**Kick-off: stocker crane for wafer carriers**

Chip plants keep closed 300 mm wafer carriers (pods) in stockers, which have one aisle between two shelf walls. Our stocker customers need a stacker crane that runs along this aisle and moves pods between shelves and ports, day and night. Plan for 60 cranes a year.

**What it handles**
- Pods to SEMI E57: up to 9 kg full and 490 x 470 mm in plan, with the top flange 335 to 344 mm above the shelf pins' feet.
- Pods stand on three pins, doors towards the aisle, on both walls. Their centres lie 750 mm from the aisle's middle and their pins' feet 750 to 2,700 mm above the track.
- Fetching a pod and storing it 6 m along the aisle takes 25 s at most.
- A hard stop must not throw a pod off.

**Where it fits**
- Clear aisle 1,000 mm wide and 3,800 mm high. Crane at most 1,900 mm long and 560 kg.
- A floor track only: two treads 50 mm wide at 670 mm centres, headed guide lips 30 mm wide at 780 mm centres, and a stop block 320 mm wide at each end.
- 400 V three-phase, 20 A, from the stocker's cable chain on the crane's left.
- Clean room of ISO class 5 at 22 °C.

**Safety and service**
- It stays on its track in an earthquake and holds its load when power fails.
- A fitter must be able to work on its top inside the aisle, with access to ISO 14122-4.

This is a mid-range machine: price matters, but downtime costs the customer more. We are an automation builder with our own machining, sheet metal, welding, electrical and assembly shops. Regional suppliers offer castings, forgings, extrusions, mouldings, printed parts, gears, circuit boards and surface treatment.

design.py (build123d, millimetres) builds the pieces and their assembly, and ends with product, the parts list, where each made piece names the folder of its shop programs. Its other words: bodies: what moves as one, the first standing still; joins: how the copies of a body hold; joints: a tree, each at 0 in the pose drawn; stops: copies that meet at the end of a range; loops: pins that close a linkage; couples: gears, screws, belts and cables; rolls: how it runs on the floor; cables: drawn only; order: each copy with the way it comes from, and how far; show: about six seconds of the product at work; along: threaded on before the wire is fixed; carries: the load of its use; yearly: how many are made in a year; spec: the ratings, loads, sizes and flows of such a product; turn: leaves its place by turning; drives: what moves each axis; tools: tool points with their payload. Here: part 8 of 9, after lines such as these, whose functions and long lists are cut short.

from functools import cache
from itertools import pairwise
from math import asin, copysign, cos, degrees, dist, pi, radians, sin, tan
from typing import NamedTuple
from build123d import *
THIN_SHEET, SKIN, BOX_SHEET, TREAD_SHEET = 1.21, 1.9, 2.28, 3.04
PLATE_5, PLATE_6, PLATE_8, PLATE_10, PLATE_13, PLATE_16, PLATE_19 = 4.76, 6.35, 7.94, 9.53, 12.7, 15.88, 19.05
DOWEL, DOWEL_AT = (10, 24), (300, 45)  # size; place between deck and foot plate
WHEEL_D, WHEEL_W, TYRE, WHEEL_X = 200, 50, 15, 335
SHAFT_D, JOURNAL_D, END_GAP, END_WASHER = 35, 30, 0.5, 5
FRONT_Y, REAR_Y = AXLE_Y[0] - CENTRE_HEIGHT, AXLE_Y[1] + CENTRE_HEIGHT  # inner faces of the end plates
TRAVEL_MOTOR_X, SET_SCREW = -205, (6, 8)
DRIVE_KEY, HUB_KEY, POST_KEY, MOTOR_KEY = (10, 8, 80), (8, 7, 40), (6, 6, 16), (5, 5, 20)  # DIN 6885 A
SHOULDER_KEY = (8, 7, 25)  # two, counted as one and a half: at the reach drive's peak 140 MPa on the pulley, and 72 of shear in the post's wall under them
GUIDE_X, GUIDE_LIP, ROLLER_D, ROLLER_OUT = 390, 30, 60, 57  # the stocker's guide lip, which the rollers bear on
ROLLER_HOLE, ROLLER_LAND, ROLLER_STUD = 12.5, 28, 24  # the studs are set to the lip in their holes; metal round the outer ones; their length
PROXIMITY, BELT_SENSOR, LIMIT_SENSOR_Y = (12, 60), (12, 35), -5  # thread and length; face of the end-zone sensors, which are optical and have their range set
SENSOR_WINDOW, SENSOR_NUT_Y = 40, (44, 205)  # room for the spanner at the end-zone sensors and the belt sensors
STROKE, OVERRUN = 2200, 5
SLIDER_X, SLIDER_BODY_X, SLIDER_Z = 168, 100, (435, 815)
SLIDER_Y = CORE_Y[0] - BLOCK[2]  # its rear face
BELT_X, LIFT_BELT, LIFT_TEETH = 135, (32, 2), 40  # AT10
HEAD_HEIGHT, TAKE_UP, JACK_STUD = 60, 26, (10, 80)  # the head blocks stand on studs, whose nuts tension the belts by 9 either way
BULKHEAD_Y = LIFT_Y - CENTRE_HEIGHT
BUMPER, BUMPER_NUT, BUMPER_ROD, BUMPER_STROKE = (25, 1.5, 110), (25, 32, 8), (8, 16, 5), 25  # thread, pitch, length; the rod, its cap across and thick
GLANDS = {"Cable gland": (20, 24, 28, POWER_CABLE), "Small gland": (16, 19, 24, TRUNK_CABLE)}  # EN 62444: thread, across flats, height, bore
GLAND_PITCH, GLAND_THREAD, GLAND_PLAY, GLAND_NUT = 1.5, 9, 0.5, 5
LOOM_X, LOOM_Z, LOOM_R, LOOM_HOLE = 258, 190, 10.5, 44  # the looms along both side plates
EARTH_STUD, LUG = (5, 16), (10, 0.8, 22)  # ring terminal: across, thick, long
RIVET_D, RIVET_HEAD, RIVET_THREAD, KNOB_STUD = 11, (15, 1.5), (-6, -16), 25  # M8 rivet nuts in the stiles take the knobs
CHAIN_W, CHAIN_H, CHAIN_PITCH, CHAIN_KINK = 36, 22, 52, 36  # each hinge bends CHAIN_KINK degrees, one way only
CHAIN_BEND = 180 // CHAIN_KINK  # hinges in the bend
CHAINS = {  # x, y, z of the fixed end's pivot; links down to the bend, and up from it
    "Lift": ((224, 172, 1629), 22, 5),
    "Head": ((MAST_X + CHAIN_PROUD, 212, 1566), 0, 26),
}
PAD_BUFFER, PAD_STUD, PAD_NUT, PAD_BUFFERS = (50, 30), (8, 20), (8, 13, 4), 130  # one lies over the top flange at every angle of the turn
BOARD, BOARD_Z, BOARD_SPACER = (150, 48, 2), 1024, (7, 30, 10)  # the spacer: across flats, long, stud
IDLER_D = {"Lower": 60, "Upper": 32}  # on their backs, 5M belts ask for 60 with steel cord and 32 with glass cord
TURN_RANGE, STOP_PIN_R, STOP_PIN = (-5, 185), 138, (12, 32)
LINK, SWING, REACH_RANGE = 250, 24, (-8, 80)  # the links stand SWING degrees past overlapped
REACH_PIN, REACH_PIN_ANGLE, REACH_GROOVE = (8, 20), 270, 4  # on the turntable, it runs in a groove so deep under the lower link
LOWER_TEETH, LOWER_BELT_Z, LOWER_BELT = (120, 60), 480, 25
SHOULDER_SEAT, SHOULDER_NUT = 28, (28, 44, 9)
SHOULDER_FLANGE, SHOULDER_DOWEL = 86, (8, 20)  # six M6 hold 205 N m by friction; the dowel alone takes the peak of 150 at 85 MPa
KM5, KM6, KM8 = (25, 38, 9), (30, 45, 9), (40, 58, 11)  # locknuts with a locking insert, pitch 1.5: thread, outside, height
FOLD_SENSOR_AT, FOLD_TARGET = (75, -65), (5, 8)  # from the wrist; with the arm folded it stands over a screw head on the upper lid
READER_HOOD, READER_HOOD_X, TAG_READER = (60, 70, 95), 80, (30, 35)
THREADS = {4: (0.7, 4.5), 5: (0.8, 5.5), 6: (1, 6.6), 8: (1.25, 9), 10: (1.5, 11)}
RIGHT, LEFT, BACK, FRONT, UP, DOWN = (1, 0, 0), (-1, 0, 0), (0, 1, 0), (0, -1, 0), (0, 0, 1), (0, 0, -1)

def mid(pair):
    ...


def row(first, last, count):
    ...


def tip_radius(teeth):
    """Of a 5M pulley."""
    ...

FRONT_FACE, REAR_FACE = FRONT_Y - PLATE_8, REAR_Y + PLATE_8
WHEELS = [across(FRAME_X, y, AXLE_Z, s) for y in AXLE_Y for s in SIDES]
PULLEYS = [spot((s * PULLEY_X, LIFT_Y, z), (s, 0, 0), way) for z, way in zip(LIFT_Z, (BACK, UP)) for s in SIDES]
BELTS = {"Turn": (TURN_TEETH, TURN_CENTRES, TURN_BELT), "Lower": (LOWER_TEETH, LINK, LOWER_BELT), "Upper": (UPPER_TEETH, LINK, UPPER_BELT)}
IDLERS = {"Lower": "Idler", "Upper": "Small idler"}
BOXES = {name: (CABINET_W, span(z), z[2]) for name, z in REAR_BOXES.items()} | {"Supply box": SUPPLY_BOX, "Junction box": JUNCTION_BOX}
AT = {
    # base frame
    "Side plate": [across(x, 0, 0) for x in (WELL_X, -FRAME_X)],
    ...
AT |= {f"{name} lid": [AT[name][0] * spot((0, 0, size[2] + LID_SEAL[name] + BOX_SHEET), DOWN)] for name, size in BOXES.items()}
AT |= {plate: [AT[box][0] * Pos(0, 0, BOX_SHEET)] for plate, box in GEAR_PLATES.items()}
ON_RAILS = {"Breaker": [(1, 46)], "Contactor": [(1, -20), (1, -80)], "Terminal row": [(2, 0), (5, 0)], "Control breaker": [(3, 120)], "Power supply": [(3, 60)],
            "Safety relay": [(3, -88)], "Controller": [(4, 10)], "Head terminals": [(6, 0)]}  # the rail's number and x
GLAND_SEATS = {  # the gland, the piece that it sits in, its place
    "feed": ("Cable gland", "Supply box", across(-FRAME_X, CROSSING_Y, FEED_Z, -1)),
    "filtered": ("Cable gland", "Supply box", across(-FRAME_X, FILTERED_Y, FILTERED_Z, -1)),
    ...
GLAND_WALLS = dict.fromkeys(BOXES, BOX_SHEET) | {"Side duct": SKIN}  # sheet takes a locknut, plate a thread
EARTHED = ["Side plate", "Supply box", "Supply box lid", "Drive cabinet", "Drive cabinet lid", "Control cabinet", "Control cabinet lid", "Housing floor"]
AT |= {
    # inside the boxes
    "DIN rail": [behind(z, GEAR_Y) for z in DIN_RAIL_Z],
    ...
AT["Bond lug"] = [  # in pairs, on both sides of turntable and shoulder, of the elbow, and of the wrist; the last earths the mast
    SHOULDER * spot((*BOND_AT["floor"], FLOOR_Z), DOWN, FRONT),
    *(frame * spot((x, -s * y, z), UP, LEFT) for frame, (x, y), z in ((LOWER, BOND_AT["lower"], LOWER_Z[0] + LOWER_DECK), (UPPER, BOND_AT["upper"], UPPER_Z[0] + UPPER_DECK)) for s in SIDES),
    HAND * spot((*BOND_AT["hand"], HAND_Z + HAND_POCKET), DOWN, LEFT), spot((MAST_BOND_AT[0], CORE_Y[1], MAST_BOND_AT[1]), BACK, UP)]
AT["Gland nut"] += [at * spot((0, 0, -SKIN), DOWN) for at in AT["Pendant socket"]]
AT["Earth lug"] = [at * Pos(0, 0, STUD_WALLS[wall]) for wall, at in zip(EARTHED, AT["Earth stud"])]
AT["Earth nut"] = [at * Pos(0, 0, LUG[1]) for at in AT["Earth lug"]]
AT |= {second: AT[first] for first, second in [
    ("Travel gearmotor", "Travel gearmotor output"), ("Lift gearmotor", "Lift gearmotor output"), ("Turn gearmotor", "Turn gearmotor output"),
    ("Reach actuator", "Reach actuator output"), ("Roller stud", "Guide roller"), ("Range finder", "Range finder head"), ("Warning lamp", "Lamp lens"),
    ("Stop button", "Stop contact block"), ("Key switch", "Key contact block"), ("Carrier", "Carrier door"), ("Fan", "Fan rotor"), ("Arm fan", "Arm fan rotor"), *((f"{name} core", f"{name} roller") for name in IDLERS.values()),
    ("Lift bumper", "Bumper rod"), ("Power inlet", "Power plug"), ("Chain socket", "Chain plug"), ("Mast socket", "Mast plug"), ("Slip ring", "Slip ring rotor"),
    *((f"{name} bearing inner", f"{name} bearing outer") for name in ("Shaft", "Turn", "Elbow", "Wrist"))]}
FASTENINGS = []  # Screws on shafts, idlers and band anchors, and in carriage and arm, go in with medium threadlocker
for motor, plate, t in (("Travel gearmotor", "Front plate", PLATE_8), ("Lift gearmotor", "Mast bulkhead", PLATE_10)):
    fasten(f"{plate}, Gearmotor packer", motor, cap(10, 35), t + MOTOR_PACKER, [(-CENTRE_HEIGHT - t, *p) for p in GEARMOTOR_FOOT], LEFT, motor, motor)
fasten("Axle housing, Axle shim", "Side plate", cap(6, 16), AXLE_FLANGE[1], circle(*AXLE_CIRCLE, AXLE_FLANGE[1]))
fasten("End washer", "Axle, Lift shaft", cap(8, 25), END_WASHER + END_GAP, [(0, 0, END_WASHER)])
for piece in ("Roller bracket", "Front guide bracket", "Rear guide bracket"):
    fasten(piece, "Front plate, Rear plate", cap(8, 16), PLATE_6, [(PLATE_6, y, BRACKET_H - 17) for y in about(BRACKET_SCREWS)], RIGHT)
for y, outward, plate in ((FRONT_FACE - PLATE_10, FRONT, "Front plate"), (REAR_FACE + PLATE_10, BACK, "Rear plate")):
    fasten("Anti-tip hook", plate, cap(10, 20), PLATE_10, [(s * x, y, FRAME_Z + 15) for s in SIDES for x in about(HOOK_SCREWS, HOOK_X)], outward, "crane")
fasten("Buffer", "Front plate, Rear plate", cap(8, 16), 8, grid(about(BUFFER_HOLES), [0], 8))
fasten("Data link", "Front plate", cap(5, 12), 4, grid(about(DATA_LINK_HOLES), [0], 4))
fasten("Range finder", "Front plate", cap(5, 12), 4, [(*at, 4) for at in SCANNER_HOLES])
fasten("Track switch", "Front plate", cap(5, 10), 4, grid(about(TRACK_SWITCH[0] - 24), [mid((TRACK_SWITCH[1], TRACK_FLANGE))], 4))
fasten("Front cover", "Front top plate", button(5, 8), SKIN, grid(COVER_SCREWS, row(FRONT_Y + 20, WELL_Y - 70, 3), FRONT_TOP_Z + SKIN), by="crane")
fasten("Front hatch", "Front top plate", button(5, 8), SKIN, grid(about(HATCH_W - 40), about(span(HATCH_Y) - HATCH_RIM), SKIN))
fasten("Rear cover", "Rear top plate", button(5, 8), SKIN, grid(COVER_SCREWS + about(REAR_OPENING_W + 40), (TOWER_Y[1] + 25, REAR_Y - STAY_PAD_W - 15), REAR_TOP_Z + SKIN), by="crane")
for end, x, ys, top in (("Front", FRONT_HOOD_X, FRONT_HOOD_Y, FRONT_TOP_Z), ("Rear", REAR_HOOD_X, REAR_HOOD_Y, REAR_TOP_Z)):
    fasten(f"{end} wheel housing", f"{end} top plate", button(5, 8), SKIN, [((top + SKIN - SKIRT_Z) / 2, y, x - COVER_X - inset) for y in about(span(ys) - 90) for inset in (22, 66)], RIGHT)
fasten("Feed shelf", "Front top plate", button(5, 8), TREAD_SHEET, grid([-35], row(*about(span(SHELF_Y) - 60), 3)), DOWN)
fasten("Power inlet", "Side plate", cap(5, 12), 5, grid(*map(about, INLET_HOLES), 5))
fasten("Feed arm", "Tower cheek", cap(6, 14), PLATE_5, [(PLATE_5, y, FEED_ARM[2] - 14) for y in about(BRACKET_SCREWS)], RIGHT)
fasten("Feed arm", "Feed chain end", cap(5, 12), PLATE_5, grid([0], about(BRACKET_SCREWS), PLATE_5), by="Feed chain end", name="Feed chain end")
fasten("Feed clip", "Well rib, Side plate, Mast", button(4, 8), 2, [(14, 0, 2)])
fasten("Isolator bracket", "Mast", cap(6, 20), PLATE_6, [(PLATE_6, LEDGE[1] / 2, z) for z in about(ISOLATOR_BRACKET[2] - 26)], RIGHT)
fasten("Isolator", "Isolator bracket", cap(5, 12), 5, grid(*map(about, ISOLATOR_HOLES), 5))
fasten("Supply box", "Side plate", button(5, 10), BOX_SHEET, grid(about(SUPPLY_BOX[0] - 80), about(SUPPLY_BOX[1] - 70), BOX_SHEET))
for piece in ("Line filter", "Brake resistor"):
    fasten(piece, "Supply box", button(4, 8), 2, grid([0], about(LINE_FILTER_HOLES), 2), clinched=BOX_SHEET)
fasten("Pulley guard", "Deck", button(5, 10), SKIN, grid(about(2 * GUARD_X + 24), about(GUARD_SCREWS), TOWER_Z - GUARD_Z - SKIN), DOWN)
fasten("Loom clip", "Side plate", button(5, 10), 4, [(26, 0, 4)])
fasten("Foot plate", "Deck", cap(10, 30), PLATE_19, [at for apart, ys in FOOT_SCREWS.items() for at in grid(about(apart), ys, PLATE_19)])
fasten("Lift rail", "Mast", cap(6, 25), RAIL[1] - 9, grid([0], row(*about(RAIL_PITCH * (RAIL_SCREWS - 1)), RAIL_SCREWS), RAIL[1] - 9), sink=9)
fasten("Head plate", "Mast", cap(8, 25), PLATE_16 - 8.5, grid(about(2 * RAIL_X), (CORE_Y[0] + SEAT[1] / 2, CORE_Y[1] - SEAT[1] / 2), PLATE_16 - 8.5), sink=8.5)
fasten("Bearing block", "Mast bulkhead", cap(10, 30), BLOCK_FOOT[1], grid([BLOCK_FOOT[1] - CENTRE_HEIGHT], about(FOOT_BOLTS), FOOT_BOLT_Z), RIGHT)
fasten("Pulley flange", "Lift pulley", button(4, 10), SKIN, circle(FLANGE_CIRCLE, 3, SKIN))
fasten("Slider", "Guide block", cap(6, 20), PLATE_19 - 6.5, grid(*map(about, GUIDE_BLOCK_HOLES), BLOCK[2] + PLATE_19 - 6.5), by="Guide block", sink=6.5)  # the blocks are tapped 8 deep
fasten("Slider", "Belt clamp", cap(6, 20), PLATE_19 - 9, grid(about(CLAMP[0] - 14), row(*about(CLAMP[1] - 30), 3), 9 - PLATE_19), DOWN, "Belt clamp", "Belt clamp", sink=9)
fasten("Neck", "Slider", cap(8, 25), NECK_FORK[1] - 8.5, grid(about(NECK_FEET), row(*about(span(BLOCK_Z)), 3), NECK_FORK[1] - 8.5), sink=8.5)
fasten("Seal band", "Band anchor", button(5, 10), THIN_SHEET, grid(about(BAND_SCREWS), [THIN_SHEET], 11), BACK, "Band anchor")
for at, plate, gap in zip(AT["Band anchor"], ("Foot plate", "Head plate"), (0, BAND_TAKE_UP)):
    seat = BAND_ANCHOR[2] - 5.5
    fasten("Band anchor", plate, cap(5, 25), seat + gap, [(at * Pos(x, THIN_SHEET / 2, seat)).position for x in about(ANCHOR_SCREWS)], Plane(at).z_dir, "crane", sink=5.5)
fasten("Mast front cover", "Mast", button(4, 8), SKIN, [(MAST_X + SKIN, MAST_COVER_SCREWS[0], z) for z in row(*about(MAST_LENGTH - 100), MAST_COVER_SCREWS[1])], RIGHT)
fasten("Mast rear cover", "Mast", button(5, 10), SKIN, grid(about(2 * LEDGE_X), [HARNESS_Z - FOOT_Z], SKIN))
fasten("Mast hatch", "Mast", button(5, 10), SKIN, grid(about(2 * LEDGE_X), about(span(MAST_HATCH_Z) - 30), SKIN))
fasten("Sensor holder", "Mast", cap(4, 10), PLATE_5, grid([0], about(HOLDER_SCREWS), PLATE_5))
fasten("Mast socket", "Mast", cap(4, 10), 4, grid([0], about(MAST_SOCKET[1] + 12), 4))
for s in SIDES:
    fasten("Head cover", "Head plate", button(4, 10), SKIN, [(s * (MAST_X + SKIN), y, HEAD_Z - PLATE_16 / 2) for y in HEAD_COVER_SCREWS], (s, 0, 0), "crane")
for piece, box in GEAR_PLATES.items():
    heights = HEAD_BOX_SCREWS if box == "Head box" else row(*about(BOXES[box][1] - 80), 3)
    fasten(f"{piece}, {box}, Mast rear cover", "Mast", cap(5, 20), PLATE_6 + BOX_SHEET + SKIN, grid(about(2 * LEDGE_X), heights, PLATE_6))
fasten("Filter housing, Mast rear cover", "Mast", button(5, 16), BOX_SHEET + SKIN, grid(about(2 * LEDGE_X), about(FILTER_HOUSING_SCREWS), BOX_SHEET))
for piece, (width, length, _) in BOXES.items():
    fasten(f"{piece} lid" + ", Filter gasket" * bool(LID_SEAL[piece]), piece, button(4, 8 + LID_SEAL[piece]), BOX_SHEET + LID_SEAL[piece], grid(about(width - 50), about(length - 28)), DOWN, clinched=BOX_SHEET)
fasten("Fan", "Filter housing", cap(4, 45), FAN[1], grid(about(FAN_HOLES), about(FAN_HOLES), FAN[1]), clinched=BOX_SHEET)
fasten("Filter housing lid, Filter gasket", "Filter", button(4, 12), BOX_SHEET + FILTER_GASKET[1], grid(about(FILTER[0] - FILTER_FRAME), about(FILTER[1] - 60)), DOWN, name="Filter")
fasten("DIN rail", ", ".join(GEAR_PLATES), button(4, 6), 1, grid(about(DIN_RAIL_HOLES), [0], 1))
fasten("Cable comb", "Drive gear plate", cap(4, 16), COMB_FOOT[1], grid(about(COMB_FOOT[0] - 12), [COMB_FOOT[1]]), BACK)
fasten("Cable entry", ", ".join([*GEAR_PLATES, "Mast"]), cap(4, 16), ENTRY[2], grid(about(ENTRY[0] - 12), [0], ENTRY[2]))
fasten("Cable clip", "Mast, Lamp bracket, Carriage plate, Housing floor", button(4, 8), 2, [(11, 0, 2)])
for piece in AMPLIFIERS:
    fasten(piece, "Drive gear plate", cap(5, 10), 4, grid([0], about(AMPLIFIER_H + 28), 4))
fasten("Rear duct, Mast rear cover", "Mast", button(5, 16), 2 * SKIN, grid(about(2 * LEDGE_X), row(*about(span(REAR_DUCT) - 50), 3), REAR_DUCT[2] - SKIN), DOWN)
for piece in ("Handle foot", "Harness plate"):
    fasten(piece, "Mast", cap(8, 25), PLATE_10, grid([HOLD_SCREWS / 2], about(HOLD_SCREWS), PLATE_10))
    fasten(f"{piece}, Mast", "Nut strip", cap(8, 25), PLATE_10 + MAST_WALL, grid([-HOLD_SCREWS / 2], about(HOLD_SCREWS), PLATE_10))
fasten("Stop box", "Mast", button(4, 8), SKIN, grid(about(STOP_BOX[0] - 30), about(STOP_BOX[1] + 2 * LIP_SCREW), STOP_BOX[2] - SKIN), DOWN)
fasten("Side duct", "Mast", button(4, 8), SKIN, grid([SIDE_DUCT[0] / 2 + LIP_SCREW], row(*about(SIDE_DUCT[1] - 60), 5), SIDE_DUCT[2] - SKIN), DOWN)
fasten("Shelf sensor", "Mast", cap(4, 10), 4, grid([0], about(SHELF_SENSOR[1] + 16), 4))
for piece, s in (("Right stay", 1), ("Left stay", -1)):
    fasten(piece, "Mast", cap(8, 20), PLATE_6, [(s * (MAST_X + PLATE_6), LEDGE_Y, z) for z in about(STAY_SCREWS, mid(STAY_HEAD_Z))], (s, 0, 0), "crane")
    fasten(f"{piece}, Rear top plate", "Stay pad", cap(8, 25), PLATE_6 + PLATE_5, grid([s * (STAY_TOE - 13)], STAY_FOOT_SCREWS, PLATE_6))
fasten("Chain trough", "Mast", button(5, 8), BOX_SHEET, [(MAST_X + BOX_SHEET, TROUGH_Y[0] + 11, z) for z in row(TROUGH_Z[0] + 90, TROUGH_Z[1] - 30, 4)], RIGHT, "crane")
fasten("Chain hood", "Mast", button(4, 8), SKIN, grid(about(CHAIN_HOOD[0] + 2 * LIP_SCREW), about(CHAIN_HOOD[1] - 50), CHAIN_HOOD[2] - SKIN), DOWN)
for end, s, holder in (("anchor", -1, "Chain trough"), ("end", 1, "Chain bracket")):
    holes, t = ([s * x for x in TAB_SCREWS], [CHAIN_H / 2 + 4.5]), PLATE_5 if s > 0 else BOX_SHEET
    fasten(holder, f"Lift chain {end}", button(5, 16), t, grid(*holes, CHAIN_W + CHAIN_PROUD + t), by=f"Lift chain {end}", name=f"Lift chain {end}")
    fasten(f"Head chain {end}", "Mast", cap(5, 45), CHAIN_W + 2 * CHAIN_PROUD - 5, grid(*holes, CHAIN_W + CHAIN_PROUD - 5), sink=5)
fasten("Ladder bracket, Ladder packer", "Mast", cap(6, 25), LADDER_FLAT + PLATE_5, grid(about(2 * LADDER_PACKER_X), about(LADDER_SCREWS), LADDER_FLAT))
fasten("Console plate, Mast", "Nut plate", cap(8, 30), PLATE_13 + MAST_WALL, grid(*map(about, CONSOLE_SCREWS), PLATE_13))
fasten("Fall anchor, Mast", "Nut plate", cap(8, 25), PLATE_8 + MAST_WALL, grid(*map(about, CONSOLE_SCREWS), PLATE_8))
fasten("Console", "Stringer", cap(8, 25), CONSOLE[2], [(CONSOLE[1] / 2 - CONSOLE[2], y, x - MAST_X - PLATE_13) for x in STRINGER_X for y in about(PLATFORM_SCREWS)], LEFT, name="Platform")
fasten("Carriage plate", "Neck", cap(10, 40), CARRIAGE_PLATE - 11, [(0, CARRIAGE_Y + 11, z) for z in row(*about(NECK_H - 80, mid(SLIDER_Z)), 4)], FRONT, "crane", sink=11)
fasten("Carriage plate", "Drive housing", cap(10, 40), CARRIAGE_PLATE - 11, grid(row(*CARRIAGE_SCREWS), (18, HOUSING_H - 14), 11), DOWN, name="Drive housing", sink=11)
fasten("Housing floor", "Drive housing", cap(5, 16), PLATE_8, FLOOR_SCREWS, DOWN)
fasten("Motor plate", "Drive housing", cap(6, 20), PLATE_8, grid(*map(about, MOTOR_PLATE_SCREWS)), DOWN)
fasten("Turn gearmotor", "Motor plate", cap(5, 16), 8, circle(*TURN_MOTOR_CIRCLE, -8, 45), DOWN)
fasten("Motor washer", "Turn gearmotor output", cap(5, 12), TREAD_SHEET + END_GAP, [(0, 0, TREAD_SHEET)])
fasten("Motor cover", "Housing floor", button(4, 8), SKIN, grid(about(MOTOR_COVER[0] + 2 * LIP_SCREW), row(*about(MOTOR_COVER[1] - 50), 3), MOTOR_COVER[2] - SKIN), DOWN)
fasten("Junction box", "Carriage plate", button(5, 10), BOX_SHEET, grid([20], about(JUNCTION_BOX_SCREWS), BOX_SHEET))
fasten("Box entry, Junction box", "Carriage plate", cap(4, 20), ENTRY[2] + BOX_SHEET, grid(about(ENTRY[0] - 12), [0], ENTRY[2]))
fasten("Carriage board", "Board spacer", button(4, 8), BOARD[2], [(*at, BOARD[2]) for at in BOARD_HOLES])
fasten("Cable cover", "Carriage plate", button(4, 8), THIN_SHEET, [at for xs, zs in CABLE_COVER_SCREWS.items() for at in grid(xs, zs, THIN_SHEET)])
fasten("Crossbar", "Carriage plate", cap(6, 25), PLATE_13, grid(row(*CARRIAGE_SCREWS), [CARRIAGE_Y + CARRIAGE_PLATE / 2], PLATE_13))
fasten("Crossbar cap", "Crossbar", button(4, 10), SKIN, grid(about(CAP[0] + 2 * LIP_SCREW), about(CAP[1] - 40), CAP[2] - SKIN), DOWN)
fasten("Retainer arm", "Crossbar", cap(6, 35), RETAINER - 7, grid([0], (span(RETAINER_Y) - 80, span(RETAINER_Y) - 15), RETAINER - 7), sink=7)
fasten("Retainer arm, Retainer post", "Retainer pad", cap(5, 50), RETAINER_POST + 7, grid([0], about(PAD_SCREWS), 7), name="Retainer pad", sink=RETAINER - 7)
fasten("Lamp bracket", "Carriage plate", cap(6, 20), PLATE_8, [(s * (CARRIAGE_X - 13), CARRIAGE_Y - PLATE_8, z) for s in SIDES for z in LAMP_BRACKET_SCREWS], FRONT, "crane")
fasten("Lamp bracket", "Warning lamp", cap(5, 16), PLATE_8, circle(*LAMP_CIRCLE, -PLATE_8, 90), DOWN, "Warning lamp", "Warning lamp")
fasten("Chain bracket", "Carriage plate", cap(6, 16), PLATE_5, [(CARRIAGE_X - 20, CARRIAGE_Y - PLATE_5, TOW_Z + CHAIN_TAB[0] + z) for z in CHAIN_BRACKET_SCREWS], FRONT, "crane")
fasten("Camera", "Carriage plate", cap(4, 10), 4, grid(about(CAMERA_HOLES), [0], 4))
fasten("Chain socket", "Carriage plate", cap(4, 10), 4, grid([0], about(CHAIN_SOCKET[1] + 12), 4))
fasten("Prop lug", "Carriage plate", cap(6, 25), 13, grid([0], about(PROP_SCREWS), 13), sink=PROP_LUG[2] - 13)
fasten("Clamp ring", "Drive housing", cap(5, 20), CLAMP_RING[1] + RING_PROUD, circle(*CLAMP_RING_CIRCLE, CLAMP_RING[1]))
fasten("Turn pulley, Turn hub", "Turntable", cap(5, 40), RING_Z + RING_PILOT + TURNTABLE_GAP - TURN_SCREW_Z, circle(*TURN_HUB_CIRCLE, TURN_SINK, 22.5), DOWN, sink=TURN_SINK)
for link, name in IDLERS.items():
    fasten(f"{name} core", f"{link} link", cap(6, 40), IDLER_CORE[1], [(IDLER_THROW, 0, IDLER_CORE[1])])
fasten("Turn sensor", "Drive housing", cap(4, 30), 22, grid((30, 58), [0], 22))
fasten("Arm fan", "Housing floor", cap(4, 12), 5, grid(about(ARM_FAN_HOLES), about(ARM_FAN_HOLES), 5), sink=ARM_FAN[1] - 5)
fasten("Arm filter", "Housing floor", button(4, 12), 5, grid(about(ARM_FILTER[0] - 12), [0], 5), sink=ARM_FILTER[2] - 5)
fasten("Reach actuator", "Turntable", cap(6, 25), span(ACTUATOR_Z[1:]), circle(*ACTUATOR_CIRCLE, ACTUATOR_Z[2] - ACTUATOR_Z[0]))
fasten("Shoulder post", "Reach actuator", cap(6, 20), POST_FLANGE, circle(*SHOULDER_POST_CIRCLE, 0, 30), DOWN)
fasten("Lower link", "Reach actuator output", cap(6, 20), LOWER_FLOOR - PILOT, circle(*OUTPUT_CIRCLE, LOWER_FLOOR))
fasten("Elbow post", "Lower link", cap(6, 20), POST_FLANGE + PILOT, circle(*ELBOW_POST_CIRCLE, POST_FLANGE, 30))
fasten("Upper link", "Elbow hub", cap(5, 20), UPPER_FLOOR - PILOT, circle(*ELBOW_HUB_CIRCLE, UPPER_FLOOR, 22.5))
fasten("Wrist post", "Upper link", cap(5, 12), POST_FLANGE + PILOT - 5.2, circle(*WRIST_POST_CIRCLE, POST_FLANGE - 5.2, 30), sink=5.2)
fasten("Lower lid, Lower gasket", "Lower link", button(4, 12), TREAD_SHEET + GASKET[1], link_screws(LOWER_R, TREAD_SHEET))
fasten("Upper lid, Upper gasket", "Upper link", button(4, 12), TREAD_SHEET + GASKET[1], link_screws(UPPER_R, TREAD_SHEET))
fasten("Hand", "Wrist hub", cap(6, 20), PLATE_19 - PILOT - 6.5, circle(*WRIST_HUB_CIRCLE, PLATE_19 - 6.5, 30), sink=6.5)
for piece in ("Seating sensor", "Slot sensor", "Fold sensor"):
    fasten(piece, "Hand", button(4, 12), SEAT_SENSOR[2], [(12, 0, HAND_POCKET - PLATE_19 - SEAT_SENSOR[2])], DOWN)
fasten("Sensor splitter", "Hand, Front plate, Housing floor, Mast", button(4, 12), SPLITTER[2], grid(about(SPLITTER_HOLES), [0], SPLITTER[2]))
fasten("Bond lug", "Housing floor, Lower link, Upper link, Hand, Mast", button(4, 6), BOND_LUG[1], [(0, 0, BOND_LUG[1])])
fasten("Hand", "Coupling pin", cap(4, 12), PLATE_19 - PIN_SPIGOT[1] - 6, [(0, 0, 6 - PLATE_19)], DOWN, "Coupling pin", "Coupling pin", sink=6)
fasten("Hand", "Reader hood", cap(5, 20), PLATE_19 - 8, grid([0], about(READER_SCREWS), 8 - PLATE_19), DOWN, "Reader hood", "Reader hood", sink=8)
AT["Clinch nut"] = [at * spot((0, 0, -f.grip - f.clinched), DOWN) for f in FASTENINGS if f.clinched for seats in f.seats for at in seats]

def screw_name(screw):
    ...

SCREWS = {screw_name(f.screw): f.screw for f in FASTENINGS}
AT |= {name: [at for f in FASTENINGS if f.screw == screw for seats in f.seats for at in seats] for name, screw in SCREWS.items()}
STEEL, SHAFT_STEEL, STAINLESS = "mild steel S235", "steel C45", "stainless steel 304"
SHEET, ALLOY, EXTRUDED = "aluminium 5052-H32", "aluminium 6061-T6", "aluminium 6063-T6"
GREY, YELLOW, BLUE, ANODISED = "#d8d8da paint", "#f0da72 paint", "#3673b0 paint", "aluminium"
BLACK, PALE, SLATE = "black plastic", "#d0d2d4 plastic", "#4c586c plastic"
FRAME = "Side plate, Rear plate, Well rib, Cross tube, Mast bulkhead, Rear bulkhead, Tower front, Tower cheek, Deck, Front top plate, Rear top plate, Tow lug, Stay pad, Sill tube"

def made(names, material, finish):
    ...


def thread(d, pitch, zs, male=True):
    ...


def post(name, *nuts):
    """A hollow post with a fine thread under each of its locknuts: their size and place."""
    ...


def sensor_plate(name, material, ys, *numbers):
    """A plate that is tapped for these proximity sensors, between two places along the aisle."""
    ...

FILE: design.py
def tapped_holes(piece):
    """Of a bought piece, from the list of fastenings."""
    own = AT[piece][0].inverse()
    return [{"male": False, "d": f.screw[1], "pitch": THREADS[f.screw[1]][0], "from": (own * at * Pos(0, 0, -f.grip)).position, "to": (own * at * Pos(0, 0, -f.screw[2] - 1.5)).position}
            for f in FASTENINGS if piece in f.into for at in f.seats[0]]


def bought(what, *parts, **more):
    """A bought unit and its parts: name, finish, grams and any threads of its own."""
    return {name: {"bought": what, "finish": finish, "grams": grams, **more, **({"threads": threads} if (threads := [*own, *tapped_holes(name)]) else {})} for name, finish, grams, *own in parts}


def copies(names, *numbers):
    """The named pieces' copies of these numbers, or all of them."""
    return [f"{name}-{k}" for name in names.split(", ") for k in numbers or range(1, len(AT[name]) + 1)]


def numbered_screws():
    """For each screw: its fastening, the number of the copy that places it, its name, its place and its clinch nut."""
    count = dict.fromkeys([*SCREWS, "Clinch nut"], 0)
    for f in FASTENINGS:
        for number, seats in enumerate(f.seats, 1):
            for at in seats:
                count[name := screw_name(f.screw)] += 1
                count["Clinch nut"] += bool(f.clinched)
                yield f, number, f"{name}-{count[name]}", at, count["Clinch nut"] * bool(f.clinched)


def screws(names, *numbers):
    return {copy: (f, at) for f, number, copy, at, _ in numbered_screws() if f.name in names.split(", ") and (not numbers or number in numbers)}


def clinch_nuts(piece):
    return [nut for f, *_, nut in numbered_screws() if nut and piece in f.into]


def with_screws(names, *numbers):
    return copies(names, *numbers) + list(screws(names, *numbers))


def world_way(at, way=UP):
    return tuple(round(v, 6) + 0.0 for v in (at * Pos(way)).position - at.position)


def by_way(ways):
    """One step for the copies that come the same way and equally far."""
    return [{"put": [copy for copy in ways if ways[copy] == (way, travel)], "from": way, "travel": travel} for way, travel in dict.fromkeys(ways.values())]


def put(names, way, travel, *numbers):
    """The way is in the crane's axes."""
    return [{"put": copies(names, *numbers), "from": way, "travel": travel}]


def put_own(names, way, travel, *numbers):
    """The way is in each copy's own axes."""
    return by_way({copy: (world_way(AT[name][int(copy.rpartition("-")[2]) - 1], way), travel) for name in names.split(", ") for copy in copies(name, *numbers)})


def screw(name, *numbers, clear=2):
    return by_way({copy: (world_way(at), f.screw[2] + f.sink + clear) for copy, (f, at) in screws(name, *numbers).items()})


def from_below(name, *numbers):
    """Screws that are reached through the open underside of the frame."""
    return [{"put": [copy], "path": [world_way(at, (0, 0, 70)), [0, 0, -at.position.Z]]} for copy, (_, at) in screws(name, *numbers).items()]


def fit(names, way, travel, *numbers):
    return put_own(names, way, travel, *numbers) + screw(names, *numbers)


def group(name, *steps):
    return [{"group": name, "steps": [step for part in steps for step in part]}]


def mount(name, way, travel):
    return [{"put": ["@" + name], "from": way, "travel": travel}]


def first(name, number=1):
    return [{"put": copies(name, number)}]


def laid(name, how, *numbers):
    return [{"put": [copy], "in_place": how} for copy in copies(name, *numbers)]


def earth_point(piece):
    return [step for name, travel in (("Earth stud", 10), ("Earth lug", 16), ("Earth nut", 16)) for step in put_own(name, UP, travel, EARTHED.index(piece) + 1)] if piece in EARTHED else []


def glands(piece):
    """Each gland from outside, and its locknut from inside."""
    steps = []
    for name, nut in zip(GLANDS, ("Gland nut", "Small gland nut")):
        walls = [wall for size, wall, _ in GLAND_SEATS.values() if size == name]
        for part, seats in ((name, walls), (nut, [wall for wall in walls if wall in GLAND_WALLS])):
            if numbers := [k for k, wall in enumerate(seats, 1) if wall == piece]:
                way_out = [world_way(AT[piece][0], (0, 0, 170))] * (part == nut)
                steps += [{"put": copies(part, k), "path": [world_way(AT[part][k - 1], (0, 0, 40)), *way_out]} for k in numbers]
    return steps


def box_with_nuts(name):
    """The nuts go in through the open face, and behind the lips."""
    box, steps = AT[name][0], []
    for k in clinch_nuts(name):
        nut = AT["Clinch nut"][k - 1]
        inward = -32 if (box.inverse() * nut).position.Y > 0 else 32
        way_out = [world_way(box, (0, inward, 0)), world_way(box, (0, 0, BOXES[name][2]))] if (box.inverse() * nut).position.Z > BOX_SHEET else []
        steps.append({"put": copies("Clinch nut", k), "path": [world_way(nut, (0, 0, 4)), *way_out]})
    return group(name, first(name), steps, glands(name))


def earthed_lid(name):
    return group(name, first(name), earth_point(name)) + mount(name, world_way(AT[name][0], DOWN), 30) + screw(name)


def stop_station(k):
    nut = len(AT["Gland nut"]) - len(AT["Pendant socket"]) + k
    return put_own("Stop button", UP, 20, k) + put_own("Stop contact block", DOWN, 16, k) + put_own("Pendant socket", UP, 12, k) + put_own("Gland nut", UP, 10, nut)


def shaft_set(shaft, block):
    """Blocks with their bearings, keys and flanged pulleys on both ends of a lift shaft."""
    steps = []
    for side in (1, 2):
        k = 2 * shaft + side - 2
        out, end = world_way(PULLEYS[k - 1]), len(WHEELS) + k
        steps += group(f"lift bearing {k}", first(block, side), put_own("Shaft bearing inner, Shaft bearing outer", DOWN, 25, end), put_own("Circlip", DOWN, 8, end))
        steps += group(f"lift pulley {k}", first("Lift pulley", k), fit("Pulley flange", UP, 30, 2 * k - 1, 2 * k))
        steps += mount(f"lift bearing {k}", out, 100) + put_own("Hub key", RIGHT, 10, end) + mount(f"lift pulley {k}", out, 75) + fit("End washer", UP, 10, end)
    return steps


def guided_pulley(pulley, disc, travel):
    return put(disc, UP, travel, 1) + put(pulley, UP, travel) + put(disc, UP, travel, 2)


def hinge(name, on, moves, at, axis=UP, **more):
    return {"name": name, "type": "hinge", "on": on, "moves": moves, "at": at.position, "axis": axis, **more}


def joined(how, firsts, seconds):
    return [[a, b, how] for a in firsts for b in seconds]


def kink(k, rolled=0):
    """The bend at hinge k of the lift's cable chain, when so many links have rolled through the loop."""
    return CHAIN_KINK * (0 < k + rolled - CHAINS["Lift"][1] <= CHAIN_BEND)


def lifting(start, end, seconds, **others):
    count = abs(end - start)
    return [{"move": {"lift": 2 * CHAIN_PITCH * rolled, **{name: values[0] + (values[1] - values[0]) * n / count for name, values in others.items()},
                      **{f"chain {k}": kink(k, rolled) - kink(k) for k in CHAIN_LINKS if kink(k, rolled) != kink(k, rolled - (end - start) / count)}},
             "seconds": seconds / count, "steady": True} for n, rolled in enumerate(row(start, end, count + 1)) if n]


def with_rollers(*steps):
    """The guide rollers run along the track's lips as the crane travels, and each idler turns with its belt."""
    idlers = [tip_radius(BELTS[link][0][0]) / (d / 2) for link, d in IDLER_D.items()]
    rolling = {"travel": {f"guide roller {k}": copysign(WHEEL_D / ROLLER_D, at.position.X * (GUIDE_X - abs(at.position.X))) for k, at in enumerate(AT["Guide roller"], 1)},
               "reach": {"belt idler 1": idlers[0], "belt idler 2": -idlers[1] * LOWER_TEETH[0] / LOWER_TEETH[1]}}
    return [step | {"move": step["move"] | {name: round(ratio * value) for axis, value in step["move"].items() for name, ratio in rolling.get(axis, {}).items()}} for step in steps]


CHAIN_LINKS = range(1, len(AT["Lift chain link"]) + 1)
PLATFORM_BARS = {1: (1, 2), 2: (3, 4)}  # the numbers of the bars under each tread
ROLLERS, FANS, LIMITS = (range(1, len(AT[name]) + 1) for name in ("Guide roller", "Fan", "Limit sensor"))
AXLE_END, SHAFT_END = "Wheel hub, Tyre, Shaft bearing inner, Hub key, End washer", "Shaft bearing inner, Hub key, End washer"
SLIP_RING_PARTS = "Slip ring, Slip ring rotor"
SET_THREAD = {"male": False, "d": SET_SCREW[0], "pitch": 1, "from": [0, 25, 61], "to": [0, SHAFT_D / 2, 61]}
LIFT_RATIO = 360 / (LIFT_TEETH * 10)  # degrees of the shaft for a millimetre of lift

product = {
    "name": "Stocker crane for wafer carriers",
    "yearly": 60,
    "pieces": {
        **made(FRAME, STEEL, GREY),
        **sensor_plate("Front plate", STEEL, (FRONT_FACE, FRONT_Y), 1, 2),
        **made("Roller bracket, Front guide bracket, Rear guide bracket, Right stay, Left stay, Ladder web, Feed arm", STEEL, GREY),
        **made("Ladder bracket, Anti-tip hook, Grab handle, Handle foot, Harness bar, Harness plate", "structural steel S355", GREY),
        **made("Axle, Lift shaft, Wheel hub", SHAFT_STEEL, "nickel"),
        **made("End washer, Motor washer, Elbow spacer, Wrist spacer, Coupling pin", STAINLESS, "stainless steel"),
        **post("Shoulder post", (SHOULDER_NUT, AT["Shoulder locknut"][0])),
        **post("Elbow post", (KM8, AT["Elbow locknut"][0]), (KM5, AT["Pulley locknut"][0])),
        **post("Wrist post", (KM6, AT["Wrist locknut"][0])),
        **made("Nut plate, Nut strip, Sensor holder, Ladder packer, Axle shim", STAINLESS, "stainless steel"),
        **made("Filter gasket, Lower gasket, Upper gasket", "foam", "dark grey plastic"),
        **made("Cable comb", "PC V0", "grey plastic"),
        **made("Tyre", "cast polyurethane", "#c9c4b4 plastic"),
        **made("Front cover, Front hatch, Rear cover, Front wheel housing, Rear wheel housing, Feed shelf, Supply box, Supply box lid, Pulley guard", SHEET, GREY),
        **made("Mast front cover, Mast rear cover, Mast hatch, Head cover, Rear duct, Side duct, Stop box, Chain trough, Chain hood, Chain bracket, Seal band, Isolator bracket", SHEET, GREY),
        **made("Drive cabinet, Drive cabinet lid, Control cabinet, Control cabinet lid, Filter housing, Filter housing lid, Head box, Head box lid", SHEET, GREY),
        **made("Mast, Ladder stile, Ladder rung", EXTRUDED, GREY),
        **made("Console, Console plate", ALLOY, GREY),
        **sensor_plate("Foot plate", ALLOY, (BULKHEAD_Y - PLATE_10, SENSOR_NUT_Y[0]), 3),
        **sensor_plate("Head plate", ALLOY, (SKIN + 1, SENSOR_NUT_Y[0]), 4),
        **made("Axle housing, Gearmotor packer, Bearing block, Head block, Lift pulley, Slider, Belt clamp, Neck, Band anchor, Drive gear plate, Control gear plate, Head gear plate", ALLOY, ANODISED),
        **made("Clamp ring, Turn hub, Turn pulley, Turn motor pulley, Shoulder pulley, Elbow hub, Elbow pulley, Wrist hub, Motor plate", ALLOY, ANODISED),
        **made("Pulley flange, Motor disc, Shoulder disc, Elbow disc", SHEET, ANODISED),
        **made("Carriage board", "FR4", "green plastic"),
        **made("Carriage plate, Drive housing, Housing floor, Crossbar, Lamp bracket, Retainer arm, Retainer post, Retainer pad, Prop lug, Turntable", ALLOY, YELLOW),
        **made("Motor cover, Junction box, Junction box lid, Crossbar cap, Cable cover", SHEET, YELLOW),
        **made("Lower link, Upper link, Hand, Reader hood, Bearer, Stringer, Outrigger", ALLOY, BLUE),
        **made("Lower lid, Upper lid, Platform", SHEET, BLUE),
        **bought("servo gearmotor 400 V 1.5 kW with brake and SIL 2 sin/cos encoder, hollow-shaft bevel gearbox 15:1", ("Travel gearmotor", "dark grey paint", 14000), ("Travel gearmotor output", "steel", 900, SET_THREAD)),
        **bought("servo gearmotor 400 V 1.5 kW with brake and SIL 2 sin/cos encoder, hollow-shaft bevel gearbox 20:1", ("Lift gearmotor", "dark grey paint", 14000), ("Lift gearmotor output", "steel", 900, SET_THREAD)),
        **bought("servo gearmotor 200 W with brake, strain wave gearbox 30:1", ("Turn gearmotor", "dark grey paint", 1900), ("Turn gearmotor output", "steel", 160)),
        **bought("hollow-shaft servo actuator 250 W, strain wave 50:1", ("Reach actuator", "dark grey paint", 3300), ("Reach actuator output", "steel", 700)),
        **bought("crossed-roller bearing 160 x 220 x 25, sealed", ("Turn bearing inner", "steel", 1000), ("Turn bearing outer", "steel", 2150)),
        # sealed on both sides and filled with cleanroom grease
        **{f"{name} bearing {ring}": {"bought": f"BEARING {size}"} for name, size in (("Shaft", 6206), ("Elbow", 6008), ("Wrist", 6006)) for ring in ("inner", "outer")},
        **bought("linear guide size 25, rail 2630 long with two sealed ball blocks", ("Lift rail", "steel", 8400), ("Guide block", "steel", 510)),
        **bought("stud track roller 60 x 20 with polyurethane tread, M12", ("Roller stud", "steel", 100, thread(12, 1.75, (0, ROLLER_STUD))), ("Guide roller", "#a9a9ad plastic", 160)),
        **bought("toothed belt 32 AT10, polyurethane with steel cord", ("Lift belt", PALE, 1200), material="rubber PU"),
        **bought("toothed belt 840-5M-20", ("Turn belt", "black rubber", 65), material="rubber PU"),
        **bought("toothed belt 965-5M-25 with steel cord", ("Lower belt", "black rubber", 95), material="rubber PU"),
        **bought("toothed belt 810-5M-15 with glass cord", ("Upper belt", "black rubber", 50), material="rubber PU"),
        **{name: {"bought": "parallel key DIN 6885 A {} x {} x {}".format(*key), "material": SHAFT_STEEL, "finish": "steel"}
           for name, key in (("Drive key", DRIVE_KEY), ("Hub key", HUB_KEY), ("Post key", POST_KEY), ("Shoulder key", SHOULDER_KEY), ("Motor key", MOTOR_KEY))},
        **bought("locknut with locking insert KMK5 M25x1.5", ("Pulley locknut", "steel", 28, thread(KM5[0], 1.5, (0, KM5[2]), False))),
        **bought("locknut with locking insert GUK M28x1.5", ("Shoulder locknut", "steel", 40, thread(SHOULDER_NUT[0], 1.5, (0, SHOULDER_NUT[2]), False))),
        **bought("locknut with locking insert KMK6 M30x1.5", ("Wrist locknut", "steel", 40, thread(KM6[0], 1.5, (0, KM6[2]), False))),
        **bought("locknut with locking insert KMK8 M40x1.5", ("Elbow locknut", "steel", 85, thread(KM8[0], 1.5, (0, KM8[2]), False))),
        **bought("cellular polyurethane buffer 100 x 100 x 85 on a steel plate", ("Buffer", "#e0e0e0 plastic", 800)),
        **bought("conductive polyurethane buffer 40 x 50 with M8 stud", ("Retainer buffer", "#090c16 plastic", 90, thread(PAD_STUD[0], THREADS[PAD_STUD[0]][0], (0, PAD_STUD[1])))),
        **bought("hydraulic shock absorber M25x1.5, stroke 25, 135 J", ("Lift bumper", "stainless steel", 240, thread(*BUMPER[:2], (0, -BUMPER[2]))), ("Bumper rod", "chrome", 30)),
        **bought("thin locknut M25x1.5", ("Bumper nut", "stainless steel", 25, thread(*BUMPER[:2], (0, BUMPER_NUT[2]), False))),
        **bought("inductive safety sensor M12 24 V, range 4 on all metals", ("Limit sensor", "yellow plastic", 30, thread(PROXIMITY[0], 1, (0, -PROXIMITY[1])))),
        **bought("star knob 50 with M8 x 25 stud", ("Star knob", PALE, 60, thread(8, 1.25, (0, -KNOB_STUD)))),
        **bought("fall-arrest anchor plate with eye, EN 795 type A, 12 kN", ("Fall anchor", "stainless steel", 680), material="stainless steel 316"),
        **bought("cleanroom drag chain 36 x 22, R 80, 31 links", ("Lift chain anchor", PALE, 45), ("Lift chain link", SLATE, 20), ("Lift chain end", PALE, 45), material="PA6-GF30"),
        **bought("cleanroom drag chain 36 x 22, R 80, 30 links", ("Head chain anchor", PALE, 45), ("Head chain link", SLATE, 20), ("Head chain end", PALE, 45), material="PA6-GF30"),
        **bought("optical data link 24 V 3 W", ("Data link", BLACK, 350)),
        **bought("laser range finder 24 V 5 W", ("Range finder", BLACK, 450), ("Range finder head", PALE, 50)),
        **bought("proximity sensor M12 24 V", ("Proximity sensor", "dark grey plastic", 30, thread(PROXIMITY[0], 1, (0, -PROXIMITY[1])))),
        **bought("inductive belt sensor M12 24 V, range 8", ("Belt sensor", "dark grey plastic", 20, thread(BELT_SENSOR[0], 1, (0, -BELT_SENSOR[1])))),
        **bought("flat optical seating sensor 24 V", ("Seating sensor", BLACK, 5)),
        **bought("flat laser distance sensor 24 V, range 800", ("Slot sensor", BLACK, 6)),
        **bought("flat inductive sensor 24 V, range 4", ("Fold sensor", BLACK, 5)),
        **bought("moulded eight-way sensor splitter 24 V", ("Sensor splitter", BLACK, 10)),
        **bought("sealed capsule slip ring, 12 gold ways 24 V 2 A", ("Slip ring", BLACK, 8), ("Slip ring rotor", BLACK, 2)),
        **bought("modular connector with latched hood: two screened motor modules 400 V, 24 V with bus, and earth", ("Chain socket", "grey paint", 90), ("Chain plug", "grey paint", 110)),
        **bought("modular connector with latched side-entry hood: two screened motor modules 400 V, 24 V with bus, and earth", ("Mast socket", "grey paint", 100), ("Mast plug", "grey paint", 160)),
        **bought("eccentric belt tension roller 60 x 28 on sealed ball bearings", ("Idler core", "steel", 70), ("Idler roller", "aluminium", 200)),
        **bought("eccentric belt tension roller 32 x 28 on sealed ball bearings", ("Small idler core", "steel", 70), ("Small idler roller", "aluminium", 60)),
        "Board spacer": {"bought": "hexagon spacer M4 x 30, male and female", "finish": "nickel", "grams": 10,
                         "threads": [thread(4, THREADS[4][0], (0, -BOARD_SPACER[2])), thread(4, THREADS[4][0], (BOARD_SPACER[1], BOARD_SPACER[1] - BOARD_SPACER[2]), False)]},
        **bought("RFID read head M30 24 V", ("Tag reader", BLACK, 80, thread(TAG_READER[0], 1.5, (0, -TAG_READER[1])))),
        **bought("photoelectric shelf sensor 24 V", ("Shelf sensor", PALE, 150)),
        **bought("inductive home sensor 24 V", ("Turn sensor", "#24466a plastic", 50)),
        **bought("monitoring camera 24 V 4 W", ("Camera", "#f0e6b4 plastic", 250)),
        **bought("LED warning lamp 24 V 5 W", ("Warning lamp", "#2a1412 plastic", 300), ("Lamp lens", "#d0483c plastic", 50)),
        **bought("emergency stop button 22 mm, two break contacts", ("Stop button", "#c0281e plastic", 30), ("Stop contact block", BLACK, 40)),
        **bought("key switch 22 mm, two make contacts, key free only when off", ("Key switch", "nickel", 50), ("Key contact block", BLACK, 40)),
        **bought("axial fan 120 x 38 with brushless motor, 24 V 24 W", ("Fan", BLACK, 280), ("Fan rotor", BLACK, 80)),
        **bought("HEPA filter H14 305 x 230 x 66 in an aluminium frame", ("Filter", "white plastic", 1100)),
        **bought("axial fan 60 x 25 with brushless motor, 24 V 6 W, 300 Pa", ("Arm fan", BLACK, 65), ("Arm fan rotor", BLACK, 20)),
        **bought("HEPA filter cassette H13 of PTFE membrane, 86 x 60 x 10 with its gasket", ("Arm filter", "white plastic", 25)),
        "Light pipe": {"bought": "ribbed press-in light pipe 3 x 28", "material": "PC", "finish": "clear"},
        **bought("power inlet connector with latched hood, 4 poles 400 V 35 A, 8 separate poles 24 V, and earth", ("Power inlet", "grey paint", 350), ("Power plug", "grey paint", 250)),
        **bought("drag chain end bracket 40 x 30 with strain relief and threaded inserts", ("Feed chain end", PALE, 70)),
        **bought("nylon cable clamp 12", ("Feed clip", PALE, 2)),
        **bought("inductive multiple limit switch 24 V, four tracks", ("Track switch", "yellow plastic", 300)),
        **bought("enclosed isolator switch 400 V 25 A with padlockable handle", ("Isolator", PALE, 450)),
        **{name: entry for (gland, (d, *_)), nut in zip(GLANDS.items(), ("Gland nut", "Small gland nut")) for name, entry in (
            bought(f"cable gland M{d}x1.5", (gland, PALE, 10, thread(d, GLAND_PITCH, (0, -GLAND_THREAD)))) | bought(f"gland locknut M{d}x1.5", (nut, PALE, 3, thread(d, GLAND_PITCH, (0, GLAND_NUT), False)))).items()},
        **bought("panel socket M20x1.5, 12 poles 24 V, with bridging plug", ("Pendant socket", "nickel", 70, thread(GLANDS["Cable gland"][0], GLAND_PITCH, (0, -GLAND_THREAD)))),
        **bought("cable entry plate with 8 membrane grommets and strain relief", ("Cable entry", PALE, 45)),
        **bought("split cable entry plate with 8 grommets and strain relief", ("Box entry", PALE, 45)),
        **{name: {"bought": f"rubber grommet for a hole of {hole} in a wall of {t}", "material": "rubber EPDM", "finish": "grey rubber"}
           for name, hole, t in (("Grommet", LOOM_HOLE, PLATE_6), ("Bulkhead grommet", LOOM_HOLE, PLATE_10))},
        **bought("push-in cable bush for a hole of 16", ("Mast grommet", PALE, 1), material="LDPE"),
        **bought("ribbed push-in plug for a hole of 12", ("Grease plug", PALE, 1), material="LDPE"),
        **bought("bead of polyurethane cleanroom sealant", ("Corner seal", "grey rubber", 9), material="rubber PU"),
        **bought("knurled blind rivet nut M8, flat head", ("Rivet nut", "stainless steel", 7, thread(8, 1.25, RIVET_THREAD, False)), material=STAINLESS, set=True),
        **bought("nylon stand-off cable clamp 29", ("Loom clip", PALE, 8)),
        **bought("nylon cable clamp 6", ("Cable clip", PALE, 1)),
        **bought("crimp ring terminal M5, tinned copper", ("Earth lug", "nickel", 2), material="copper"),
        **bought("crimp ring terminal M4, tinned copper", ("Bond lug", "nickel", 1), material="copper"),
        **bought("ribbed plug for tube 25.4 x 38.1", ("Stile plug", PALE, 4), material="LDPE"),
        **bought("circlip DIN 472 62 x 2", ("Circlip", "blackened steel", 11), material="spring steel", flexible=True),
        **bought("line filter 400 V 20 A", ("Line filter", "aluminium", 1100)),
        **bought("brake resistor 200 W with thermal switch", ("Brake resistor", "aluminium", 600)),
        **bought("servo amplifier 400 V 1.5 kW", ("Large amplifier", "dark grey plastic", 2100)),
        **bought("servo amplifier 400 V 400 W with safely limited speed", ("Small amplifier", "dark grey plastic", 900)),
        **bought("DIN rail 35 x 7.5 x 296", ("DIN rail", "stainless steel", 100)),
        **bought("circuit breaker 400 V 10 A, 3 poles, rail clip", ("Breaker", PALE, 380)),
        **bought("contactor 400 V 25 A, coil 24 V, rail clip", ("Contactor", "dark grey plastic", 550)),

        **bought("circuit breaker 400 V 2 A, 3 poles, rail clip", ("Control breaker", PALE, 350)),
        **bought("row of 40 terminals with fuse and earth terminals, rail clip", ("Terminal row", "grey plastic", 450)),
        **bought("row of 18 terminals, rail clip", ("Head terminals", "grey plastic", 180)),
        **bought("power supply 400 V to 24 V 10 A, rail clip", ("Power supply", "aluminium", 1000)),
        **bought("modular safety relay 24 V, 40 terminals, with speed monitor for two sin/cos encoders, rail clip", ("Safety relay", "yellow plastic", 600)),
        **bought("motion controller with inputs and outputs 24 V 20 W, rail clip", ("Controller", "dark grey plastic", 1200)),
        **bought("front-opening wafer carrier, full", ("Carrier", "#090c16 plastic", 8000), ("Carrier door", "#090c16 plastic", 1000), material="PC ESD", prop=True),
        "Turn stop pin": {"bought": "ISO2338 {}x{}".format(*STOP_PIN)},
        "Reach stop pin": {"bought": "ISO2338 {}x{}".format(*REACH_PIN)},
        "Shoulder dowel": {"bought": "ISO2338 {}x{}".format(*SHOULDER_DOWEL)},
        "Fold target": {"bought": "ISO7380 M{}x{}".format(*FOLD_TARGET), "finish": "stainless steel"},
        "Roller nut": {"bought": "ISO7040 M12", "finish": "stainless steel"},
        "Set screw": {"bought": "ISO4026 M{}x{}".format(*SET_SCREW)},
        "Clinch nut": {"bought": "CLINCH M4"},
        "Deck dowel": {"bought": "ISO2338 {}x{}".format(*DOWEL)},
        "Carriage dowel": {"bought": "ISO2338 {}x{}".format(*DOWEL)},
        "Jack stud": {"bought": "ROD M{}x{}".format(*JACK_STUD), "finish": "stainless steel"},
        "Jack nut": {"bought": "ISO4032 M10", "finish": "stainless steel"},
        "Earth stud": {"bought": "STUD M{}x{}".format(*EARTH_STUD)},
        "Earth nut": {"bought": "ISO7040 M5", "finish": "stainless steel"},
        "Sensor nut": {"bought": "ISO4035 M12x1", "finish": "stainless steel"},
        "Retainer nut": {"bought": "ISO4035 M8", "finish": "stainless steel"},
        **{name: {"bought": f"{'ISO4762' if head == 'Cap' else 'ISO7380'} M{d}x{length}", "finish": "stainless steel"} for name, (head, d, length) in SCREWS.items()},
    },
    "bodies": {
        "base": ["Side plate-1"],
        "front axle": copies("Axle, Drive key, Set screw, Travel gearmotor output", 1) + with_screws(AXLE_END, 1, 2),
        "rear axle": ["Axle-2"] + with_screws(AXLE_END, 3, 4),
        "drive shaft": ["Lift shaft-1", "Drive key-2", "Set screw-2", "Lift gearmotor output-1"] + copies("Lift pulley", 1, 2) + with_screws("Pulley flange", 1, 2, 3, 4) + with_screws(SHAFT_END, 5, 6),
        "head shaft": ["Lift shaft-2"] + copies("Lift pulley", 3, 4) + with_screws("Pulley flange", 5, 6, 7, 8) + with_screws(SHAFT_END, 7, 8),
        "carriage": with_screws("Slider, Guide block, Belt clamp, Neck, Carriage plate, Drive housing, Housing floor, Motor cover, Junction box, Junction box lid, Crossbar, Crossbar cap")
        + with_screws("Lamp bracket, Warning lamp, Lamp lens, Retainer arm, Retainer post, Retainer pad, Retainer buffer, Retainer nut, Chain bracket, Camera, Prop lug, Turn bearing outer, Clamp ring, Turn sensor, Turn gearmotor, Turn belt")
        + with_screws("Lift chain end, Carriage dowel, Cable cover, Box entry, Carriage board, Board spacer, Motor plate, Arm fan, Arm filter, Light pipe, Chain socket, Chain plug")
        + with_screws("Cable clip", 6, 7, 8, 9, 10) + with_screws("Bond lug", 1) + with_screws("Sensor splitter", 3) + copies("Earth stud, Earth lug, Earth nut", EARTHED.index("Housing floor") + 1)
        + copies("Clinch nut", *clinch_nuts("Junction box")) + [step["put"][0] for step in glands("Housing floor")],
        "turn motor": with_screws("Turn gearmotor output, Turn motor pulley, Motor disc, Motor key, Motor washer"),
        "turntable": with_screws("Turntable, Turn bearing inner, Turn stop pin, Reach stop pin, Turn hub, Turn pulley, Reach actuator, Shoulder post, Shoulder pulley, Shoulder disc")
        + copies("Shoulder key, Shoulder dowel, Shoulder locknut") + copies(SLIP_RING_PARTS, 1),
        "lower link": with_screws("Lower link, Reach actuator output, Lower gasket, Lower lid, Lower belt, Elbow post, Elbow spacer, Elbow bearing inner, Elbow locknut, Elbow pulley, Elbow disc")
        + ["Post key-1", "Pulley locknut-1"] + with_screws("Bond lug", 2, 3) + with_screws("Idler core") + copies(SLIP_RING_PARTS, 2),
        "upper link": with_screws("Upper link, Elbow hub, Elbow bearing outer, Upper gasket, Upper lid, Upper belt, Wrist post, Wrist spacer, Wrist bearing inner, Wrist locknut")
        + with_screws("Bond lug", 4, 5) + with_screws("Small idler core, Fold target") + copies(SLIP_RING_PARTS, 3),
        "hand": with_screws("Hand, Wrist hub, Wrist bearing outer, Coupling pin, Seating sensor, Slot sensor, Fold sensor, Reader hood, Tag reader, Carrier, Carrier door")
        + with_screws("Sensor splitter", 1) + with_screws("Bond lug", 6) + ["Set screw-3"],
        **{f"idler {k}": copies(f"{name} roller") for k, name in enumerate(IDLERS.values(), 1)},
        **{f"chain link {k}": copies("Lift chain link", k) for k in CHAIN_LINKS},
        **{f"roller {k}": copies("Guide roller", k) for k in ROLLERS},
        **{f"fan rotor {k}": copies("Fan rotor", k) for k in FANS},
        "arm fan rotor": copies("Arm fan rotor"),
    },
    "joins": [
        # MAG fillet welds of the base frame, the ladder's brackets and the handholds
        *joined("weld", copies("Side plate"), copies("Front plate, Rear plate, Well rib, Cross tube, Mast bulkhead, Rear bulkhead, Front top plate, Rear top plate")),
        *[[f"Sill tube-{k}", other, "weld"] for k in (1, 2) for other in (f"Side plate-{k}", f"Tower front-{k}", "Cross tube-1", "Well rib-1", "Mast bulkhead-1")],
        *joined("weld", copies("Tower cheek"), copies("Mast bulkhead, Rear bulkhead, Deck")),
        *joined("weld", ["Deck-1"], copies("Mast bulkhead, Rear bulkhead, Tower front")),
        *[[f"Tower front-{k}", f"{other}-{k}", "weld"] for k in (1, 2) for other in ("Tower cheek", "Side plate")],
        ["Front plate-1", "Tow lug-1", "weld"], *joined("weld", ["Front top plate-1"], copies("Front plate, Cross tube")), *joined("weld", ["Rear top plate-1"], copies("Rear plate, Rear bulkhead")),
        *joined("weld", ["Stay pad-1"], copies("Side plate, Rear plate, Rear top plate")),
        *[[web, bracket, "weld"] for web, bracket in zip(copies("Ladder web"), copies("Ladder bracket"))],
        *[join for k in (1, 2) for join in joined("weld", copies("Grab handle", k), copies("Handle foot", 2 * k - 1, 2 * k))], ["Harness bar-1", "Harness plate-1", "weld"],
        *joined("press", copies("Deck dowel"), ["Deck-1"]),
        *joined("press", copies("Carriage dowel", 1, 2, 3, 4), ["Neck-1"]), *joined("press", copies("Carriage dowel", 5, 6), ["Drive housing-1"]),
        # TIG welds in aluminium
        ["Mast-1", "Foot plate-1", "weld"],
        *joined("weld", copies("Ladder rung"), copies("Ladder stile")),
        *[[tube, plate, "weld"] for tube, plate in zip(copies("Console"), copies("Console plate"))],
        *[join for k, pair in PLATFORM_BARS.items() for join in joined("weld", copies("Platform", k), copies("Stringer, Bearer, Outrigger", *pair))
          + joined("weld", copies("Stringer", *pair), copies("Bearer", *pair)) + joined("weld", copies("Stringer", pair[1]), copies("Outrigger", *pair))],
        *[[plug, stile, "press"] for plug, stile in zip(copies("Stile plug"), 2 * copies("Ladder stile"))],
        *[[stud, f"{piece}-{len(AT[piece])}", "press"] for stud, piece in zip(copies("Earth stud"), EARTHED)],
        *[[grommet, wall, "snap"] for grommet, wall in zip(copies("Grommet, Bulkhead grommet"), ["Well rib-1", *["Rear bulkhead-1"] * 2, "Side plate-2", *["Mast bulkhead-1"] * 2])],
        ["Mast grommet-1", "Mast-1", "press"], ["Light pipe-1", "Junction box lid-1", "press"], *joined("press", copies("Grease plug"), ["Mast-1"]),
        *[[nut, stile, "crimp"] for nut, stile in zip(copies("Rivet nut"), 2 * copies("Ladder stile"))],
        *joined("glue", copies("Corner seal"), ["Filter housing-1"]),
        *[[ring, tube, "glue"] for ring, tube in zip(copies("Slip ring"), copies("Shoulder post, Elbow post, Wrist post"))],  # low-strength retaining compound
        *[[clip, seat, "snap"] for clip, seat in zip(copies("Circlip"), copies("Axle housing, Bearing block, Head block"))],
        *[[tyre, hub, "overmould"] for tyre, hub in zip(copies("Tyre"), copies("Wheel hub"))],
        *[join for box in BOXES for join in joined("press", copies("Clinch nut", *clinch_nuts(box)), copies(box))],
        *joined("press", copies("Turn stop pin, Reach stop pin"), ["Turntable-1"]), ["Shoulder dowel-1", "Shoulder post-1", "press"],
        *[[lens, lamp, "glue"] for lens, lamp in zip(copies("Lamp lens"), copies("Warning lamp"))],  # sealed lamps, bonded by their maker
        # outer rings in N7 seats
        *joined("press", copies("Elbow bearing outer"), ["Elbow hub-1"]), *joined("press", copies("Wrist bearing outer"), ["Wrist hub-1"]),
        *[[f"{name}-{k}", f"DIN rail-{rail}", "clamp"] for name, places in ON_RAILS.items() for k, (rail, _) in enumerate(places, 1)],
        *[[a, b, "linked"] for a, b in pairwise(copies("Head chain anchor, Head chain link, Head chain end"))],
        *joined("rests", ["Carrier-1"], copies("Coupling pin")),
    ],
    "joints": [
        hinge("travel", "base", "front axle", AT["Axle"][0], RIGHT),
        hinge("rear wheels", "base", "rear axle", AT["Axle"][1], RIGHT),
        {"name": "lift", "type": "slide", "on": "base", "moves": "carriage", "at": [0, SLIDER_Y, mid(SLIDER_Z)], "axis": UP, "range": [-OVERRUN, STROKE + OVERRUN]},
        hinge("lift drive", "base", "drive shaft", AT["Lift shaft"][0], RIGHT),
        hinge("head pulleys", "base", "head shaft", AT["Lift shaft"][1], RIGHT),
        hinge("turn", "carriage", "turntable", AT["Turntable"][0], range=TURN_RANGE),
        hinge("turn drive", "carriage", "turn motor", AT["Turn gearmotor"][0]),
        hinge("reach", "turntable", "lower link", AT["Lower link"][0], range=REACH_RANGE),
        hinge("elbow", "lower link", "upper link", AT["Elbow hub"][0]),
        hinge("wrist", "upper link", "hand", AT["Wrist hub"][0]),
        *[hinge(f"chain {k}", f"chain link {k - 1}" if k > 1 else "base", f"chain link {k}", AT["Lift chain link"][k - 1], LEFT, range=[-kink(k) - 1, CHAIN_KINK - kink(k) + 1], limp=True) for k in CHAIN_LINKS],
        *[hinge(f"guide roller {k}", "base", f"roller {k}", AT["Guide roller"][k - 1]) for k in ROLLERS],
        *[hinge(f"belt idler {k}", f"{link.lower()} link", f"idler {k}", AT[f"{name} core"][0]) for k, (link, name) in enumerate(IDLERS.items(), 1)],
        *[hinge(f"fan {k}", "base", f"fan rotor {k}", AT["Fan"][k - 1], BACK) for k in FANS],
        hinge("arm fan", "carriage", "arm fan rotor", AT["Arm fan"][0]),
    ],
